## Background
Chip plants keep quartz photomasks (reticles) in a store and carry them to the exposure tool. One speck of dust or one static discharge can spoil a plate. We need a storage box for a single six-inch reticle, carried level by hand and handled by the tool's library and loader.

## Goals
- Hold a plate of 152 x 152 x 6.35 mm, 325 g, pattern down. Nothing may touch the pellicle frame below it, 122 mm across, 149 mm front to back, 6 mm deep.
- Leave dust no straight path inside. Air pressure may equalise.
- Drain static from glass to earthed rails, with surface resistance of 10^6 to 10^11 ohm.
- Keep the plate from sliding at 0.5 g sideways, and carry it pressing down with four times its weight.
- Keep the cover on against a 20 N pull, yet free it with at most 12 N upward on each side, by finger or loader pin.
- Let the cover fit one way round only.
- Show the plate without opening, and take a 100 x 25 mm label on top.

## Constraints
- Library: full-length rails 178 mm apart carry flanges 200 mm over their edges, 2.5 mm thick, undersides 5.5 mm above the base. Nothing may enter the rail space, shut or opening.
- Fork, from the front: two tines 4.8 mm wide and 4 mm thick, 147 mm between centres, reaching 62 mm past the middle, with 2 mm free beside each. Glass underside 16.5 ±0.4 mm above the base.
- Cover lifter: four points, 192 mm apart across and 110 mm front to back, 24.5 mm above the base, with 4 mm locating pins at the front. Each point takes a 50 N finger press.
- At most 225 mm wide, 210 mm deep, 33 mm high and 300 g empty.
- Cleanroom use at 20 to 24 °C; washed open at 50 °C in water and mild surfactant.
- 5,000 a year, from a plastics moulder whose large moulds have no side slides. Hand assembly, without glue or grease.

**Design reasoning**

Positions are from the centre of the base: x across, y to the rear, z up.

## What the box has to carry
- The plate weighs 0.325 x 9.81 = 3.2 N. Sliding at 0.5 g takes 1.6 N.
- A 20 N pull puts 10 N on each side. Whatever presses the plate down adds to that.
- The fork's 4 mm thick tines run just under the glass at z 16.5. Keeping their lanes open from z 10 up, once the cover is off, leaves them 2.5 mm to spare in height.

## Decisions

**1. A low tray under a deep cover.** A deep tray with a flat lid would need walls above the glass at z 22.85. The fork would then need two openings in the front wall, each with its own dust door. So the tray stays low and the cover carries the walls. The cover's skirt is 170 x 186 mm at its foot and 2.2 mm thick, and its top is at z 30.

**2. A winding gap instead of a gasket.** A gasket round the 692 mm rim, at only 0.1 N/mm, would push the cover up with about 70 N. The latches would have to hold that all the time. Since pressure may equalise, a 3.5 mm high rim stands 0.3 mm inside the skirt. Dust would have to go under the skirt and then climb.

**3. Four small seats outside the pellicle.** The seats are at x ±67, y ±71. Their posts stay 3.9 mm clear of the pellicle frame, and the floor lies 8 mm below it. Seats moulded in ABS would wear against quartz and could not be renewed. Pressed-in pins of dissipative PEEK can, and they lead charge into the tray. Each has a 1.6 mm flat with a rounded rim.

**4. Guides that leave the fork its lane.** Four end stops and two rear side stops form a nest of 152.9 mm, and their sloped tops lead the plate in. The front side guides stand back at x 78. Between posts and guides the lane is 8.9 mm wide, so a 4.8 mm tine has 2 mm on each side. The rear side stops start at y 69.5, beyond the tines. Four gussets in the cover restore the 152.9 mm width along the sides when the box is shut.

**5. Rubber points hold the plate down.** Four fluoroelastomer retainers hang from the cover's top, drawn 0.8 mm into the glass. A plain 4.5 mm column would press with about 11 N (5 MPa x 15.9 mm² / 5.75 mm x 0.8 mm). A cone tapering to 0.5 mm brings this down to an estimated 2.4 N. The tray and cover give a little, so about 1.6 N each should remain when latched. Both figures need testing.

**6. The catch stays above the rails.** A 2 mm hook under the flange itself would reach z 3.5, which is 2 mm into the rail space. Instead the flange is notched, and a keeper bridges the notch on top. The hook holds at z 8 and ends at z 6, 0.5 mm above the flange undersides.

**7. A sprung lever instead of a moulded finger.** A finger 19.5 mm long and as thick as the wall, bent 2 mm, strains 1.5 x 2.2 x 2 / 19.5² = 1.7%. That is too much for ABS bent at every opening. A thinner finger would open more easily under a pull, because the load acts inside its root. A separate acetal lever can pivot where we choose. The keeper's edge lies 0.5 mm outside the pivot, so a pull swings the hook further shut.

**8. Springs set the feel.** Two springs of 0.45 mm wire push each lip down. At 2.7 N/mm, squeezed from 5.8 to 4.0 mm, each gives 4.8 N. The lip starts to move at 2 x 4.8 x 5 / 9 = 5.3 N and meets the roof at about 8 N. Lifting the loaded box by its lips puts only 2.8 N on each, so it stays shut. The 10.8° swing clears the keeper by 0.9 mm.

**9. Latches 4 mm forward of the middle.** With the cover turned round, part of each hook lands on the flange beside its notch. The cover then stands almost 2 mm high and cannot latch.

**10. Antistatic ABS for both halves.** A clear plastic with a wiped-on antistatic film would lose it in the wash. Permanently antistatic ABS keeps its resistance, and a clear grade shows the plate.

## Making
- **Cover:** injection moulded, gated in the middle of the top. With no slides, the core rises under the tabs and into the latch housings. The outer wall there leans the other way and thickens to about 3.3 mm, which we accept. The pivot holes are drilled in a jig. At z 23 they pass 0.7 mm under the tabs, so a long drill reaches them.
- **Tray:** injection moulded, gated underneath. The cavity rises through the flange notches to form the keepers' undersides. A rib frame 12.5 mm high keeps the floor flat between hooks and posts.
- **Lever:** injection moulded acetal. The tool is small, so slides can form its spring pockets and pin holes.
- **Support pin:** injection moulded PEEK, gated at the hidden end of the shank.
- **Retainer:** compression moulded, post-cured and washed, so that it sets less and is less apt to mark the glass.
- **Spring:** coiled stainless wire with closed ends, passivated.
- **Bought:** four stainless grooved pins, 1.5 x 8 mm, ISO 8741.

## Assembly
1. Trim the gates, then wash and dry all pieces.
2. Press four support pins into the tray and gauge their height.
3. Lay the cover on its top and snap in four retainers.
4. Stand two springs in each housing, then lay the tray on the cover.
5. Slide each lever in over its springs. Press a pivot pin flush through each cheek into it.
6. Open the box, close it until both hooks click, and measure its resistance.

## Check against the brief
- **Plate and pellicle:** met; 0.45 mm round the plate, which 20 to 24 °C changes by under 0.1 mm. With the plate centred, the pellicle frame has 3.5 mm to the rib frame at front and rear, its nearest neighbour.
- **Dust path:** met by shape. The skirt may stand an estimated 0.25 mm off the tray at mid-end, or 0.35 mm when carried by the cover; over 3 mm of overlap remains. Particle count to be tested.
- **Static:** to be tested. The ABS grades run from 10^9 to 10^11 ohm per square, with no margin at the top; a lower top must be ordered.
- **0.5 g sideways:** to be tested. The pins alone should hold 0.2 x (6.4 + 3.2) = 1.9 N against 1.6 N.
- **Four times plate weight:** met. With the retainers this is 22.4 N; even on two pins it is 5.6 MPa; PEEK yields near 90 MPa.
- **20 N pull:** met by calculation. Each latch carries 13 N with the retainers' push. That gives about 3.4 MPa in the lever's tongue and 1.6 MPa in the keeper. With the springs and the lever's stop against the cover, each pivot pin carries about 13 N: 13 x 1.8 / 0.33 = 71 MPa in the pin, and 4 MPa in the cheek hole. Yield is about 60 MPa for acetal, 40 MPa for ABS and 200 MPa for the pin.
- **12 N release:** open. At the lip's edge, about 8 N from the springs and up to 2 N of friction; to be tested. Pressed mid-lip, 6 mm from the pivot, it takes 10 x 9 / 6 = 15 N, so the springs must be softened.
- **One way round:** met; reversed, it stands almost 2 mm high.
- **Visibility and label:** met; the label field has 122 x 30 mm free for the 100 x 25 mm label behind two fine ridges.
- **Rails:** met, shut and pressed; flanges 200 mm over their stepped ends, undersides at z 5.5, hooks about 0.5 mm clear.
- **Fork:** not yet met; 2.05 mm beside each tine as drawn, but ordinary moulding scatter in the posts and guides can take it below 2 mm. The lane must be widened. Glass height is 16.5 mm as drawn and gauged on every tray to ±0.4 mm.
- **Lifter:** places met; undersides at z 24.5, slots about 4.7 mm wide at their narrowest for 4 mm pins. A 50 N press gives 50 x 14.8 / 33 = 22 MPa at the tab's root. Its 0.8 mm radius makes that about 31 MPa; to be tested on the chosen ABS.
- **Size and mass:** met; 202 x 187.5 x 30 mm, 255 g, against 225 x 210 x 33 mm and 300 g.
- **Washing:** to be tested. The materials stand water at 50 °C, but surfactant can craze ABS under stress, as round the pressed-in support pins. If it does, their fit must be eased. Solvents craze ABS and must be kept away.
- **Moulds, glue and grease:** met; tray and cover need no slides, and joints press or snap. Moulding suits 5,000 a year.

Weak spots:
- The box is for level carrying, not for standing on edge.
- The stops guide a cover that is up to 3.4 mm off to the side. At about 7 mm off, its skirt can touch the glass. This stays open: the buyer must say how closely the cover is guided.
- A cracked cheek scraps the cover.

design.py (build123d, millimetres) builds the pieces and their assembly, and ends with product, the parts list, where each made piece names the folder of its shop programs. Its other words: bodies: what moves as one, the first standing still; joins: how the copies of a body hold; joints: a tree, each at 0 in the pose drawn; after: joints that move first; holds_by: the pair that keeps a setting, or hand, or load; stops: copies that meet at the end of a range; springs: their two ends; order: each copy with the way it comes from, and how far; show: about six seconds of the product at work; comes_out: pulls right out; carries: the load of its use; yearly: how many are made in a year; spec: the ratings, loads, sizes and flows of such a product; tolerances: datums, sizes and fits that matter, by piece.

FILE: design.py
"""Reticle case for one six-inch photomask: a clear cover, latched to a flanged tray."""
from math import asin, atan2, degrees, hypot, radians, tan

from build123d import *


DRAFT, SHUT_DRAFT, RIB_DRAFT, LEAST_DRAFT = 2, 3, 1, 0.5
EDGE_R, SMALL_R, ROOT_R, LEAD = 1.5, 0.8, 0.6, 0.3

# Mask nest, for a six-inch mask to SEMI P1; the points lie outside a pellicle frame of 122 x 149 x 6
MASK, MASK_T, SEAT_Z = 152, 6.35, 16.5
POINT_X, SUPPORT_Y, RETAINER_Y = 67, 71, 58.5
NEST = MASK + 0.9  # between the stops, at the seats
STOP_T, STOP_TOP, STOP_LEAD, STOP_LAND = 3, 24, 1.5, 1
LANE_X, LANE_Z = 78, 10  # the loader's fork comes in from the front, between the posts and this side, above this height

# Cover; width and depth at the foot of its skirt
WIDTH, DEPTH, HEIGHT, WALL, CORNER_R = 170, 186, 30, 2.2, 4
WINDOW_W, WINDOW_DEEP, SILL_Z = 122, 1, 8.5
LABEL_L, LABEL_Y, LABEL_R = 42, -65, 5
RIDGE_L, RIDGE_W, RIDGE_Y, RIDGE_PITCH = 112, 1, -77, 4
MARK_D, MARK_AT, MARK_DEEP, DIMPLE_D, GATE_D = 7, (72, -67), 0.3, 6, 3
TAB_X, TAB_Y, TAB_W, TAB_Z, TAB_T, TAB_R = 101, 55, 22, 24.5, 3, 5  # the loader carries the cover by its tabs
SLOT_X, SLOT_W = 92, 5
GUSSET_FOOT_X, GUSSET_Y, GUSSET_T = 81.5, 47, 1.3
GUSSET_KNEE_Z = 22  # above it the gusset is a stop for the mask, below it a lead-in
LATCH_Y, HOUSING_X, HOUSING_L, ROOF_T = -4, 100.5, 48, 2.5  # off centre, so that the cover goes on one way only
CHEEK_X, CHEEK_Z, BROW_Z = 93.5, 9.5, 23.5

# Tray; its flanges run in the rails of the stepper's library
FLOOR, TRAY_L, SIDE_X, SIDE_GAP = 2.5, 187.5, 88, 0.6
FLANGE_X, FLANGE_L, FLANGE_Z, FLANGE_T, FLANGE_R = 99, 184, 5.5, 2.5, 4
STEP, STEP_L, DETENT_Y, DETENT_R = 1, 20, -80, 4
NOTCH_W, NOTCH_R = 16, 3
RIM_T, RIM_H, RIM_GAP, RIM_LEAD = 2, 3.5, 0.3, 0.6  # dust rim inside the skirt
FRAME_Y, FRAME_Z = 80.5, 15  # a frame of ribs round the nest keeps the floor flat between the hooks and the posts
POST_D, POST_TOP, POST_WEB, POST_HOLE = 4, 14.5, 2, 2
KEEPER_L, KEEPER_H, KEEPER_LAND, KEEPER_RAKE = 20, 3.5, 0.6, 5  # it bridges the notch, so that the hook stays above the rail
PAST_CENTRE = 0.5  # the keeper's edge lies so far outside the pivot, so that a pull holds the hook shut

# Latch; the lever's sizes are taken from its pivot
PIVOT_X, PIVOT_Z, PIN_D = 91, 23, 1.5
PIN_L, PIVOT_HOLE = 8, 1.6
LEVER_L, LEVER_T, LEVER_TOP, LEVER_FOOT, LEVER_BACK, LIP, LIP_T = 43, 1.8, 3, -10, 2.5, 9, 2.7
PLATE_X, HUB_L, HUB_FOOT, RIB_T, HEEL_W, HEEL_H, HEEL_Z = 1, 5, -2.2, 1.5, 1.8, 4, -8
TONGUE_W, HOOK_BITE, HOOK_T, HOOK_LAND, RAMP_ANGLE, DRAW, DRAW_RUN = 12, 2, 2, 0.4, 40, 0.2, 0.8
SPRING_ARM, SPRING_PITCH, SPRING_D, POCKET_D = 5, 30, 4, 4.5
WIRE, COILS, SPRING_FREE, POCKET_DEEP = 0.45, 3, 5.8, 1.25

# Support pins and retainers
SUPPORT_D, RETAINER_D = 3, 3
SEAT_D, SHANK_D, SHANK_L, GRIP_RIBS, GRIP_RIB_D, GRIP_PROUD = 1.6, 2.02, 4.5, 3, 0.6, 0.04
HEAD_T, NECK_HOLE, NECK_FIT, BODY_D, CONE_L, TIP_D, TIP_R = 1, 2.2, 0.2, 4.5, 4, 0.5, 0.3
SQUEEZE = 0.8  # of each retainer by the mask, for about 2 N

GRADES = {  # the resins as they are ordered
    "Tray": "permanently antistatic ABS, 1e9 to 1e11 ohm/sq",
    "Cover": "clear, permanently antistatic ABS (MABS), 1e9 to 1e11 ohm/sq",
    "Retainer": "FKM 70 Shore A, post-cured 24 h at 230 C and washed",
}


def lean(height, angle):
    return height * tan(radians(angle))


SKIRT, CEILING, ROOF_Z, FLANGE_TOP = HEIGHT - FLOOR, HEIGHT - WALL, HEIGHT - ROOF_T, FLANGE_Z + FLANGE_T
INNER_X, RIM_INSET, WEB_X = WIDTH / 2 - WALL, WALL + RIM_GAP, SIDE_X + SMALL_R
KEEPER_X = PIVOT_X + PAST_CENTRE
HOOK_TIP, HOOK_Z = PAST_CENTRE - HOOK_BITE, FLANGE_TOP - PIVOT_Z
HEEL = PIVOT_X - WIDTH / 2 - lean(PIVOT_Z + HEEL_Z + HEEL_H - FLOOR, LEAST_DRAFT)
SPRING_Z = PIVOT_Z + LEVER_TOP - POCKET_DEEP
SPRING_L = ROOF_Z + POCKET_DEEP - SPRING_Z
PIN_END = HOUSING_L / 2 + lean(HEIGHT - PIVOT_Z, SHUT_DRAFT)  # flush with the cheek
LIP_TOP = LEVER_TOP - lean(LIP - PLATE_X, RIB_DRAFT)
SWING = round(degrees(asin((ROOF_Z - PIVOT_Z) / hypot(LIP, LIP_TOP)) - atan2(LIP_TOP, LIP)), 1)  # until the lip meets the roof
SUPPORTS = GridLocations(2 * POINT_X, 2 * SUPPORT_Y, 2, 2).local_locations
RETAINERS = GridLocations(2 * POINT_X, 2 * RETAINER_Y, 2, 2).local_locations
FROM_LEFT, FROM_FOOT, FROM_TOP = (Align.MIN, Align.CENTER), (Align.CENTER, Align.MIN), (Align.CENTER, Align.MAX)
STANDING, HANGING = (Align.CENTER, Align.CENTER, Align.MIN), (Align.CENTER, Align.CENTER, Align.MAX)


def up(z):
    return Plane.XY.offset(z)


def down(z):
    """A sketch plane that looks down; its x is mirrored."""
    return Plane((0, 0, z), x_dir=(-1, 0, 0), z_dir=(0, 0, -1))


def hull(inset, edge_r):
    """The cover's box with its two sunk windows; with an inset, the room inside it."""
    with BuildPart() as box:
        with BuildSketch(up(FLOOR)):
            RectangleRounded(WIDTH - 2 * inset, DEPTH - 2 * inset, CORNER_R - inset)
        extrude(amount=SKIRT - inset, taper=DRAFT)
        fillet(box.edges().group_by(Axis.Z)[-1], edge_r)
        with BuildSketch(down(HEIGHT)):
            with Locations((0, DEPTH / 2 - lean(SKIRT, DRAFT) - WINDOW_DEEP - inset)):
                Rectangle(WINDOW_W + 2 * inset, 10, align=FROM_FOOT)
            mirror(about=Plane.XZ)
        extrude(amount=HEIGHT - SILL_Z + inset, taper=DRAFT, mode=Mode.SUBTRACT)
    return box.part


def side_blanks():
    """The housing and the two tabs of one side, each filled in down to the foot of the skirt."""
    root = INNER_X - 2 * WALL
    with BuildPart() as blanks:
        flare = lean(SKIRT, SHUT_DRAFT)
        with BuildSketch(up(FLOOR)), Locations((root, LATCH_Y)):
            Rectangle(HOUSING_X + flare - root, HOUSING_L + 2 * flare, align=FROM_LEFT)
        extrude(amount=SKIRT, taper=SHUT_DRAFT)
        fillet(blanks.edges().filter_by_position(Axis.Z, SILL_Z, HEIGHT + 1).filter_by_position(Axis.X, INNER_X, TAB_X + flare), SMALL_R)
        flare = lean(TAB_Z - FLOOR, SHUT_DRAFT)
        with BuildSketch(up(FLOOR)), Locations((root, TAB_Y), (root, -TAB_Y)):
            Rectangle(TAB_X + flare - root, TAB_W + 2 * flare, align=FROM_LEFT)
        extrude(amount=TAB_Z - FLOOR, taper=SHUT_DRAFT)
        with BuildSketch(up(TAB_Z)) as tabs:
            with Locations((INNER_X - WALL, TAB_Y), (INNER_X - WALL, -TAB_Y)):
                Rectangle(TAB_X - INNER_X + WALL, TAB_W, align=FROM_LEFT)
            fillet(tabs.vertices().group_by(Axis.X)[-1], TAB_R)
        extrude(amount=TAB_T, taper=SHUT_DRAFT)
        with BuildSketch(down(TAB_Z + TAB_T)), Locations((-TAB_X, -TAB_Y)):  # the front ones are slotted
            SlotOverall(2 * (TAB_X - SLOT_X), SLOT_W)
        extrude(amount=TAB_T, taper=SHUT_DRAFT, mode=Mode.SUBTRACT)
        fillet(blanks.edges().filter_by(Axis.Z, tolerance=10).sort_by_distance((TAB_X, -TAB_Y, TAB_Z + TAB_T))[:2], EDGE_R)
    return blanks.part


def cover_outside():
    """The cover as a solid, with all that shows from above."""
    with BuildPart() as outside:
        add(side_blanks())
        mirror(about=Plane.YZ)
        add(hull(0, EDGE_R))
        roots = outside.edges().filter_by(Axis.Y).filter_by_position(Axis.Z, TAB_Z + TAB_T - 0.01, TAB_Z + TAB_T + 0.01)
        fillet([edge for edge in roots if abs(edge.center().X) < WIDTH / 2], SMALL_R)
        with BuildSketch(up(HEIGHT)):  # label field with two ridges, corner mark and gate dimple
            with Locations((0, LABEL_Y)):
                RectangleRounded(WINDOW_W, LABEL_L, LABEL_R)
            with Locations((0, RIDGE_Y)), GridLocations(0, RIDGE_PITCH, 1, 2):
                SlotOverall(RIDGE_L, RIDGE_W, mode=Mode.SUBTRACT)
            with Locations(MARK_AT):
                Circle(MARK_D / 2)
            Circle(DIMPLE_D / 2)
            Circle(GATE_D / 2, mode=Mode.SUBTRACT)
        extrude(amount=-MARK_DEEP, mode=Mode.SUBTRACT)
        with Locations(up(HEIGHT)), Locations(*RETAINERS):  # the retainers' heads lie flush
            Hole(RETAINER_D / 2, HEAD_T)
    return outside.part


def side_hollows():
    """What is open in the housing and under the tabs of one side; the wall there is drafted the other way."""
    def wall(z):
        return WIDTH / 2 + lean(z - FLOOR, LEAST_DRAFT), z

    far, across = TAB_X + 5, Plane.XZ.offset(-LATCH_Y)
    with BuildPart() as hollows:
        with BuildSketch(across):  # room for the lever
            Polygon(wall(FLOOR), (far, FLOOR), (far, ROOF_Z), wall(ROOF_Z), align=None)
        extrude(amount=HOUSING_L / 2 - WALL + lean(ROOF_T, SHUT_DRAFT), both=True)
        draft(hollows.faces().filter_by(Axis.Y), up(ROOF_Z), SHUT_DRAFT)
        fillet(hollows.edges().group_by(Axis.Z)[-1].sort_by(Axis.X)[:3], ROOT_R)
        with BuildSketch(across) as cheek:  # outline of the cheeks
            foot_x = CHEEK_X - lean(BROW_Z - CHEEK_Z, DRAFT)
            Polygon(wall(FLOOR), (far, FLOOR), (far, BROW_Z), (CHEEK_X, BROW_Z), (foot_x, CHEEK_Z), wall(CHEEK_Z), align=None)
            fillet(cheek.vertices().filter_by_position(Axis.X, PIVOT_X, HOUSING_X), SMALL_R)
        extrude(amount=HOUSING_L / 2 + 4, both=True)
        with BuildSketch(Plane.XZ.offset(TAB_Y), Plane.XZ.offset(-TAB_Y)) as under_tab:
            Polygon(wall(FLOOR), (far, FLOOR), (far, TAB_Z), wall(TAB_Z), align=None)
            fillet(under_tab.vertices().sort_by_distance((0, HEIGHT))[0], SMALL_R)
        extrude(amount=TAB_W / 2 + 4, both=True)
        with Locations((PIVOT_X + SPRING_ARM, LATCH_Y, ROOF_Z)), GridLocations(0, SPRING_PITCH, 1, 2):
            Cylinder(POCKET_D / 2, POCKET_DEEP, align=STANDING)
    return hollows.part


def make_cover(drilled=True):
    with BuildPart() as gusset:  # four of them close the sides of the nest, where the tray is open for the fork
        for x, z in ((NEST / 2 - lean(CEILING - GUSSET_KNEE_Z, LEAST_DRAFT), CEILING), (NEST / 2, GUSSET_KNEE_Z), (GUSSET_FOOT_X, FRAME_Z + RIM_LEAD)):
            with BuildSketch(up(z)), Locations((x, 0)):
                Rectangle(INNER_X + WALL / 4 - x, GUSSET_T - 2 * lean(CEILING - z, LEAST_DRAFT), align=FROM_LEFT)
        loft(ruled=True)
    hollows = side_hollows()
    with BuildPart() as cover:
        add(cover_outside())
        add([hull(WALL, SMALL_R), hollows, hollows.mirror(Plane.YZ)], mode=Mode.SUBTRACT)
        with GridLocations(0, 2 * GUSSET_Y, 1, 2), PolarLocations(0, 2):
            add(gusset.part)
        with Locations(up(CEILING)), Locations(*RETAINERS):
            Cylinder(NECK_HOLE / 2, WALL, align=STANDING, mode=Mode.SUBTRACT)
        if drilled:
            with Locations((0, LATCH_Y, PIVOT_Z)), GridLocations(2 * PIVOT_X, 0, 2, 1):
                Cylinder(PIVOT_HOLE / 2, 2 * PIN_END + 1, rotation=(90, 0, 0), mode=Mode.SUBTRACT)
    return cover.part


def channel(reach, bottom):
    """All that lies under the tray's upper face: floor, side walls and flanges."""
    side = WIDTH / 2 + SIDE_GAP
    with BuildPart() as solid:
        with BuildSketch(Plane.XZ) as section:
            Polygon((0, bottom), (reach, bottom), (reach, FLANGE_TOP), (side + lean(FLANGE_TOP - FLOOR, SHUT_DRAFT), FLANGE_TOP), (side, FLOOR), (0, FLOOR), align=None)
            fillet(section.vertices().filter_by_position(Axis.X, INNER_X, SIDE_X), ROOT_R)
            mirror(about=Plane.YZ)
        extrude(amount=reach, both=True)
    return solid.part


def rib_ring(depth, corner_r, top):
    """A rib all round the floor; its outer face leans with the skirt."""
    width, thick = WIDTH - 2 * RIM_INSET, RIM_T + lean(top - FLOOR, DRAFT)
    with BuildPart() as ring:
        with BuildSketch(up(FLOOR)):
            RectangleRounded(width, depth, corner_r)
        extrude(amount=top - FLOOR, taper=DRAFT)
        chamfer(ring.edges().group_by(Axis.Z)[-1], RIM_LEAD)
        with BuildSketch(down(top)):
            RectangleRounded(width - 2 * thick, depth - 2 * thick, SMALL_R)
        extrude(amount=top - FLOOR, taper=LEAST_DRAFT, mode=Mode.SUBTRACT)
    return ring.part


def stop(face, lead, rib, rib_top):
    """A fin along x, higher than the mask: its face leads the mask in, and its sloping back leads the skirt onto a rib."""
    knee, brow = rib - lean(rib_top - FLOOR, DRAFT) - RIM_LEAD / 2, face + lean(STOP_TOP - lead - SEAT_Z, LEAST_DRAFT)
    with BuildPart() as fin:
        with BuildSketch(Plane.XZ):
            Polygon((face - lean(SEAT_Z - FLOOR, LEAST_DRAFT), FLOOR), (rib - RIM_LEAD / 2, FLOOR), (knee, rib_top), (brow + lead + STOP_LAND, STOP_TOP),
                    (brow + lead, STOP_TOP), (brow, STOP_TOP - lead), align=None)
        extrude(amount=STOP_T / 2, both=True)
        draft(fin.faces().filter_by(Axis.Y), up(FLOOR), RIB_DRAFT)
    return fin.part


def nest():
    """All that stands on the tray's floor inside the skirt."""
    side, end = WIDTH / 2 - RIM_INSET, DEPTH / 2 - RIM_INSET
    with BuildPart() as inner:
        add(rib_ring(2 * FRAME_Y, EDGE_R, FRAME_Z))
        with BuildSketch(down(FRAME_Z)), Locations((-POINT_X, 0)):  # the fork's lane
            Rectangle(LANE_X + LEAD - POINT_X, DEPTH, align=(Align.MAX, Align.CENTER))
        extrude(amount=FRAME_Z - LANE_Z, taper=DRAFT, mode=Mode.SUBTRACT)
        add(rib_ring(2 * end, CORNER_R - RIM_INSET, FLOOR + RIM_H))
        with BuildSketch(up(FLOOR)), Locations((POINT_X, SUPPORT_Y), (POINT_X, -SUPPORT_Y)):  # posts, each tied to its end stop
            Circle(POST_D / 2 + lean(POST_TOP - FLOOR, LEAST_DRAFT))
        extrude(amount=POST_TOP - FLOOR, taper=LEAST_DRAFT)
        with BuildSketch(up(FLOOR)), Locations((POINT_X, SUPPORT_Y)):
            Rectangle(POST_WEB, FRAME_Y - RIM_T - SUPPORT_Y, align=FROM_FOOT)
            mirror(about=Plane.XZ)
        extrude(amount=LANE_Z - FLOOR, taper=RIB_DRAFT)
        with Locations((POINT_X, 0)), PolarLocations(0, 2, start_angle=90):
            add(stop(NEST / 2, STOP_LEAD, end, FLOOR + RIM_H))
        with Locations((0, SUPPORT_Y)):
            add(stop(NEST / 2, STOP_LEAD, side, FRAME_Z))
        with Locations((0, -SUPPORT_Y)):  # the front one stands back from the fork's lane
            add(stop(LANE_X, LEAD, side, FRAME_Z))
        split(bisect_by=Plane.YZ)
        mirror(about=Plane.YZ)
    return inner.part


def keeper():
    """Its top is a ramp for the hook; underneath it is raked, so that only its edge bears."""
    root = WIDTH / 2 + SIDE_GAP + 1
    with BuildPart() as bridge:
        with BuildSketch(Plane.XZ.offset(-LATCH_Y)), Locations((0, FLANGE_TOP)):
            Polygon((root, 0), (KEEPER_X, 0), (KEEPER_X, KEEPER_LAND), (KEEPER_X - lean(KEEPER_H - KEEPER_LAND, RAMP_ANGLE), KEEPER_H),
                    (root + lean(KEEPER_H, DRAFT), KEEPER_H), align=None)
        extrude(amount=KEEPER_L / 2, both=True)
        draft(bridge.faces().filter_by(Axis.Y), up(FLANGE_TOP), DRAFT)
        with BuildSketch(Plane.XZ.offset(-LATCH_Y)), Locations((WEB_X, FLANGE_TOP)):
            Polygon((0, 0), (KEEPER_X - WEB_X, 0), (0, lean(KEEPER_X - WEB_X, KEEPER_RAKE)), align=None)
        extrude(amount=NOTCH_W / 2 - SMALL_R, both=True, mode=Mode.SUBTRACT)
    return bridge.part


def make_tray():
    far = FLANGE_X + 5
    with BuildPart() as tray:
        with BuildSketch(down(FLANGE_TOP)) as plan:  # flanges with stepped ends, latch notches and detents
            Rectangle(2 * FLANGE_X, FLANGE_L - 2 * STEP_L)
            with GridLocations(0, FLANGE_L - STEP_L, 1, 2):
                Rectangle(2 * (FLANGE_X + STEP), STEP_L)
            with Locations((0, LATCH_Y)), GridLocations(2 * FLANGE_X, 0, 2, 1):
                RectangleRounded(2 * (FLANGE_X - WEB_X), NOTCH_W, SMALL_R, mode=Mode.SUBTRACT)
            fillet([v for v in plan.vertices() if abs(v.Y) > FLANGE_L / 2 - 1], FLANGE_R)
            fillet([v for v in plan.vertices() if abs(v.X) > FLANGE_X - 1 and abs(v.Y - LATCH_Y) < NOTCH_W], NOTCH_R)
            with Locations((0, DETENT_Y)), GridLocations(2 * (FLANGE_X + DETENT_R), 0, 2, 1):
                Circle(DETENT_R, mode=Mode.SUBTRACT)
            Rectangle(2 * WEB_X, TRAY_L)
        extrude(amount=FLANGE_TOP, taper=DRAFT)
        add(channel(far, 0), mode=Mode.INTERSECT)
        with BuildSketch(Plane.XZ) as rebate:  # room for the rails
            Polygon((SIDE_X - lean(FLANGE_Z, DRAFT), 0), (far, 0), (far, FLANGE_Z), (SIDE_X, FLANGE_Z), align=None)
            fillet(rebate.vertices().sort_by(Axis.X)[1], ROOT_R)
            mirror(about=Plane.YZ)
        extrude(amount=far, both=True, mode=Mode.SUBTRACT)
        add([nest(), keeper(), keeper().mirror(Plane.YZ)])
        fillet(tray.faces().filter_by(Axis.Z).sort_by_distance((0, 0, FLOOR))[0].edges(), ROOT_R)
        with Locations(up(POST_TOP)), Locations(*SUPPORTS):
            Hole(POST_HOLE / 2, SHANK_L + 1)
        with BuildSketch():  # gate dimple
            Circle(DIMPLE_D / 2)
            Circle(GATE_D / 2, mode=Mode.SUBTRACT)
        extrude(amount=MARK_DEEP, mode=Mode.SUBTRACT)
    return tray.part


def make_lever():
    """Pivot along y; the lip points to +x, hook and heel to -x."""
    front, back, foot = Plane.YZ.offset(PLATE_X), Plane.YZ.rotated((0, 0, 180)).offset(-PLATE_X), HOOK_Z - HOOK_T
    with BuildPart() as lever:
        with BuildSketch(front), Locations((0, LEVER_TOP)):  # plate and tongue
            Rectangle(LEVER_L, LEVER_TOP - LEVER_FOOT, align=FROM_TOP)
            Rectangle(TONGUE_W, LEVER_TOP - foot, align=FROM_TOP)
        extrude(amount=LEVER_T, taper=RIB_DRAFT)
        with BuildSketch(front), Locations((0, LEVER_TOP)):  # lip
            Rectangle(LEVER_L, LIP_T, align=FROM_TOP)
        extrude(amount=LIP - PLATE_X, taper=RIB_DRAFT)
        fillet(lever.edges().sort_by_distance((PLATE_X + LEVER_T, 0, LEVER_TOP - LIP_T))[0], SMALL_R)
        with BuildSketch(back), Locations((0, LEVER_FOOT)):  # back bar, hubs and end ribs
            Rectangle(LEVER_L, LEVER_TOP - LEVER_FOOT, align=FROM_FOOT)
            Rectangle(LEVER_L - 2 * RIB_T, HUB_FOOT - LEVER_FOOT, align=FROM_FOOT, mode=Mode.SUBTRACT)
            Rectangle(LEVER_L - 2 * HUB_L, LEVER_TOP - LEVER_T - LEVER_FOOT, align=FROM_FOOT, mode=Mode.SUBTRACT)
        extrude(amount=PLATE_X + LEVER_BACK, taper=RIB_DRAFT)
        fillet(lever.edges().group_by(Axis.X)[0].sort_by(Axis.Z)[-1], EDGE_R)
        with BuildSketch(back), Locations((0, HEEL_Z)):  # the springs hold this heel against the cover's wall
            Rectangle(HEEL_W, HEEL_H, align=FROM_FOOT)
        extrude(amount=PLATE_X + HEEL, taper=RIB_DRAFT)
        with BuildSketch(Plane.XZ):  # hook: its ramp swings it out as the cover closes, its sloping tip draws the cover down, and its flat holds
            nose = HOOK_Z - DRAW - HOOK_LAND
            Polygon((PLATE_X, foot), (PLATE_X, HOOK_Z), (HOOK_TIP + DRAW_RUN, HOOK_Z), (HOOK_TIP, HOOK_Z - DRAW), (HOOK_TIP, nose),
                    (HOOK_TIP + lean(nose - foot, RAMP_ANGLE), foot), align=None)
        extrude(amount=TONGUE_W / 2, both=True)
        with Locations((SPRING_ARM, 0, LEVER_TOP)), GridLocations(0, SPRING_PITCH, 1, 2):
            Hole(POCKET_D / 2, POCKET_DEEP)
        Cylinder(PIN_D / 2, LEVER_L, rotation=(90, 0, 0), mode=Mode.SUBTRACT)  # right through, so that the pins can be driven out inward
    return lever.part


def make_support():
    """The mask lies on its rounded head, which seats on the post; three ribs on the shank grip in the post's hole."""
    with BuildPart() as support:
        with BuildSketch():
            Circle(SHANK_D / 2)
            with PolarLocations(SHANK_D / 2 + GRIP_PROUD - GRIP_RIB_D / 2, GRIP_RIBS):
                Circle(GRIP_RIB_D / 2)
        extrude(amount=-SHANK_L)
        Cone(SHANK_D / 2 - LEAD, SHANK_D / 2 - LEAD + SHANK_L / 2, SHANK_L, align=HANGING, mode=Mode.INTERSECT)
        Cylinder(SUPPORT_D / 2, SEAT_Z - POST_TOP, align=STANDING)
        fillet(support.edges().sort_by(Axis.Z)[-1], (SUPPORT_D - SEAT_D) / 2)
    return support.part


def make_retainer():
    """Its head snaps through the cover's top, and its neck seals the hole; the soft cone is drawn free, and the mask squeezes it."""
    neck, tip = (NECK_HOLE + NECK_FIT) / 2, SEAT_Z + MASK_T - SQUEEZE - CEILING
    with BuildPart() as retainer:
        with BuildSketch(Plane.XZ) as section:
            Polygon((0, tip), (TIP_D / 2, tip), (BODY_D / 2, tip + CONE_L), (BODY_D / 2, 0), (neck, 0), (neck, WALL - HEAD_T), (RETAINER_D / 2, WALL - HEAD_T),
                    (RETAINER_D / 2, WALL - HEAD_T / 2), (NECK_HOLE / 2, WALL), (0, WALL), align=None)
            fillet(section.vertices().sort_by_distance((TIP_D / 2, tip))[0], TIP_R)
        revolve(axis=Axis.Z)
    return retainer.part


def make_spring():
    with BuildPart() as spring:
        Cylinder(SPRING_D / 2, SPRING_L, align=STANDING)
        Hole(SPRING_D / 2 - WIRE)
    return spring.part


def make_pin():
    """Grooved pin to ISO 8741: the grooved half bites in the lever, the smooth end turns in the cheek."""
    with BuildPart() as pin:
        Cylinder(PIN_D / 2, PIN_L, align=STANDING)
        chamfer(pin.edges().filter_by(GeomType.CIRCLE), 0.2)
    return pin.part


def copies(name, numbers=(1, 2, 3, 4)):
    return [f"{name}-{n}" for n in numbers]


LATCHES = (("right latch", "Latch lever-1", 1), ("left latch", "Latch lever-2", -1))
SPRINGS = [(name, side * (PIVOT_X + SPRING_ARM), LATCH_Y + end * SPRING_PITCH / 2) for name, _, side in LATCHES for end in (-1, 1)]
PRESSED = {name: SWING for name, _, _ in LATCHES}
RELEASED = {name: 0 for name, _, _ in LATCHES}
LIFT = 60

product = {
    "name": "Reticle storage case, six-inch",
    "yearly": 5000,
    "pieces": {
        "Tray": {"folder": "tray", "material": "ABS", "grade": GRADES["Tray"], "finish": "#f1e2d6 plastic"},
        "Cover": {"folder": "cover", "material": "ABS", "grade": GRADES["Cover"], "finish": "#f2c350 clear plastic"},
        "Latch lever": {"folder": "latch_lever", "material": "acetal (POM)", "finish": "#284688 plastic"},
        "Support pin": {"folder": "support_pin", "material": "PEEK ESD", "finish": "#5d6663 plastic"},
        "Retainer": {"folder": "retainer", "material": "rubber FKM", "grade": GRADES["Retainer"], "finish": "#96502e rubber"},
        "Latch spring": {"folder": "latch_spring", "material": "stainless steel 304", "finish": "stainless steel"},  # spring-hard wire
        "Pivot pin": {"bought": f"grooved pin {PIN_D} x {PIN_L}, half length, stainless A1, ISO 8741", "material": "stainless steel 303", "finish": "stainless steel"},
    },
    "bodies": {
        "tray": ["Tray-1", *copies("Support pin")],
        "cover": ["Cover-1", *copies("Retainer"), *copies("Latch spring")],
        "right latch": ["Latch lever-1", *copies("Pivot pin", (1, 2))],
        "left latch": ["Latch lever-2", *copies("Pivot pin", (3, 4))],
    },
    "joins": [
        *[[support, "Tray-1", "press"] for support in copies("Support pin")],
        *[[retainer, "Cover-1", "snap"] for retainer in copies("Retainer")],
        *[[pin, lever, "press"] for pin, lever in zip(copies("Pivot pin"), copies("Latch lever", (1, 1, 2, 2)))],
    ],
    "joints": [  # the lips are pressed only to open; on closing, the ramps swing the hooks aside by themselves
        {"name": "lift", "type": "slide", "on": "tray", "moves": "cover", "at": [0, 0, FLOOR], "axis": [0, 0, 1], "range": [0, LIFT],
         "comes_out": True, "holds_by": "hand", "after": PRESSED},
        *[{"name": name, "type": "hinge", "on": "cover", "moves": name, "at": [side * PIVOT_X, LATCH_Y, PIVOT_Z], "axis": [0, -side, 0],
           "range": [0, SWING]} for name, _, side in LATCHES],
    ],
    "stops": [
        {"joint": "lift", "at": 0, "between": ["Cover-1", "Tray-1"]},
        *[{"joint": name, "at": angle, "between": [lever, "Cover-1"]} for name, lever, _ in LATCHES for angle in (0, SWING)],
    ],
    "springs": [{"copy": spring, "from": [name, [x, y, SPRING_Z]], "to": ["cover", [x, y, SPRING_Z + SPRING_L]]}
                for spring, (name, x, y) in zip(copies("Latch spring"), SPRINGS)],
    "order": [  # built with the cover lying on its top
        {"put": ["Cover-1"]},
        {"put": copies("Retainer"), "from": [0, 0, -1], "travel": 30},
        {"put": copies("Latch spring"), "from": [0, 0, -1], "travel": 30},
        {"group": "base", "steps": [{"put": ["Tray-1"]}, {"put": copies("Support pin"), "from": [0, 0, 1], "travel": 20}]},
        {"put": ["@base"], "from": [0, 0, -1], "travel": 40},
        *[{"put": [lever], "path": [[0, 0, SPRING_L - SPRING_FREE - POCKET_DEEP], [side * 25, 0, 0]]} for _, lever, side in LATCHES],
        {"put": copies("Pivot pin", (1, 3)), "from": [0, -1, 0], "travel": 12},
        {"put": copies("Pivot pin", (2, 4)), "from": [0, 1, 0], "travel": 12},
    ],
    "carries": [{"on": copies("Support pin"), "newtons": 22}],  # the retainers, and the mask in a jolt of 4 g
    "show": [
        {"move": PRESSED, "seconds": 0.8},
        {"move": {"lift": LIFT}, "seconds": 1.6},
        {"move": RELEASED, "seconds": 0.6},
        {"move": PRESSED, "seconds": 0.6},
        {"move": {"lift": 0}, "seconds": 1.6},
        {"move": RELEASED, "seconds": 0.8},
    ],
    "tolerances": {
        "Tray": {"datums": [[0, DIMPLE_D, 0], [WIDTH / 2 - RIM_INSET, 0, FLOOR + 0.5]],
                 "features": [*[{"at": [place.position.X + SUPPORT_D / 2, place.position.Y, POST_TOP], "place": 0.25} for place in SUPPORTS],
                              *[{"at": [place.position.X, place.position.Y, POST_TOP - SHANK_L / 2], "size": [-0.04, 0.03]} for place in SUPPORTS],
                              *[{"at": [side * NEST / 2, SUPPORT_Y, SEAT_Z], "place": 0.25} for side in (1, -1)],
                              *[{"at": [POINT_X, end * NEST / 2, SEAT_Z], "place": 0.25} for end in (1, -1)]]},
        "Support pin": {"features": [{"at": [-SHANK_D / 2, 0, -SHANK_L / 2], "size": [-0.03, 0.04]}]},
        "Cover": {"datums": [[WIDTH / 2 - WALL / 2, 0, FLOOR]],
                  "features": [{"at": [side * PIVOT_X, LATCH_Y + end * (PIN_END - WALL / 2), PIVOT_Z], "position": 0.1} for side in (1, -1) for end in (1, -1)]},
        "Latch lever": {"datums": [[0, LEVER_L / 2 - HUB_L / 2, PIN_D / 2]], "features": [{"at": [0, 0, HOOK_Z], "place": 0.1}]},
    },
    "spec": {
        "size": [2 * TAB_X, TRAY_L, HEIGHT], "grams": 255, "range_c": [5, 50], "celsius": [5, 50], "use": "hand-held, indoor",
        "mates": [["Tray-1", "mask nest 152", [0, 0, SEAT_Z], [0, 0, 1]],
                  *[["Tray-1", "library rail", [side * (SIDE_X + FLANGE_X) / 2, TAB_Y, FLANGE_Z], [0, 0, -1]] for side in (1, -1)],
                  *[["Cover-1", "cover lifter", [side * SLOT_X, TAB_Y, TAB_Z], [0, 0, -1]] for side in (1, -1)]],
        "loads": [*[{"on": lever, "newtons": 12.5, "way": [0, 0, -1], "at": [side * KEEPER_X, LATCH_Y, PIVOT_Z + HOOK_Z]} for _, lever, side in LATCHES],
                  {"on": "Cover-1", "newtons": 50, "way": [0, 0, -1], "at": [TAB_X - 1, TAB_Y, TAB_Z + TAB_T]},  # a finger on a tab
                  *[{"joint": name, "newtons": 10} for name, _, _ in LATCHES]],
    },
}

if __name__ == "__main__":
    lever, support, retainer, spring, pin = make_lever(), make_support(), make_retainer(), make_spring(), make_pin()
    assembly = Compound(children=[
        Location((0, 0, 0)) * make_tray(),  # Tray-1
        Location((0, 0, 0)) * make_cover(),  # Cover-1
        Location((PIVOT_X, LATCH_Y, PIVOT_Z)) * lever,  # Latch lever-1
        Location((-PIVOT_X, LATCH_Y, PIVOT_Z), (0, 0, 180)) * lever,  # Latch lever-2
        *[Location((0, 0, POST_TOP)) * place * support for place in SUPPORTS],  # Support pin
        *[Location((0, 0, CEILING)) * place * retainer for place in RETAINERS],  # Retainer
        *[Location((x, y, SPRING_Z)) * spring for _, x, y in SPRINGS],  # Latch spring
        *[Location((side * PIVOT_X, LATCH_Y + end * PIN_END, PIVOT_Z), (end * 90, 0, 0)) * pin for _, _, side in LATCHES for end in (-1, 1)],  # Pivot pin
    ])
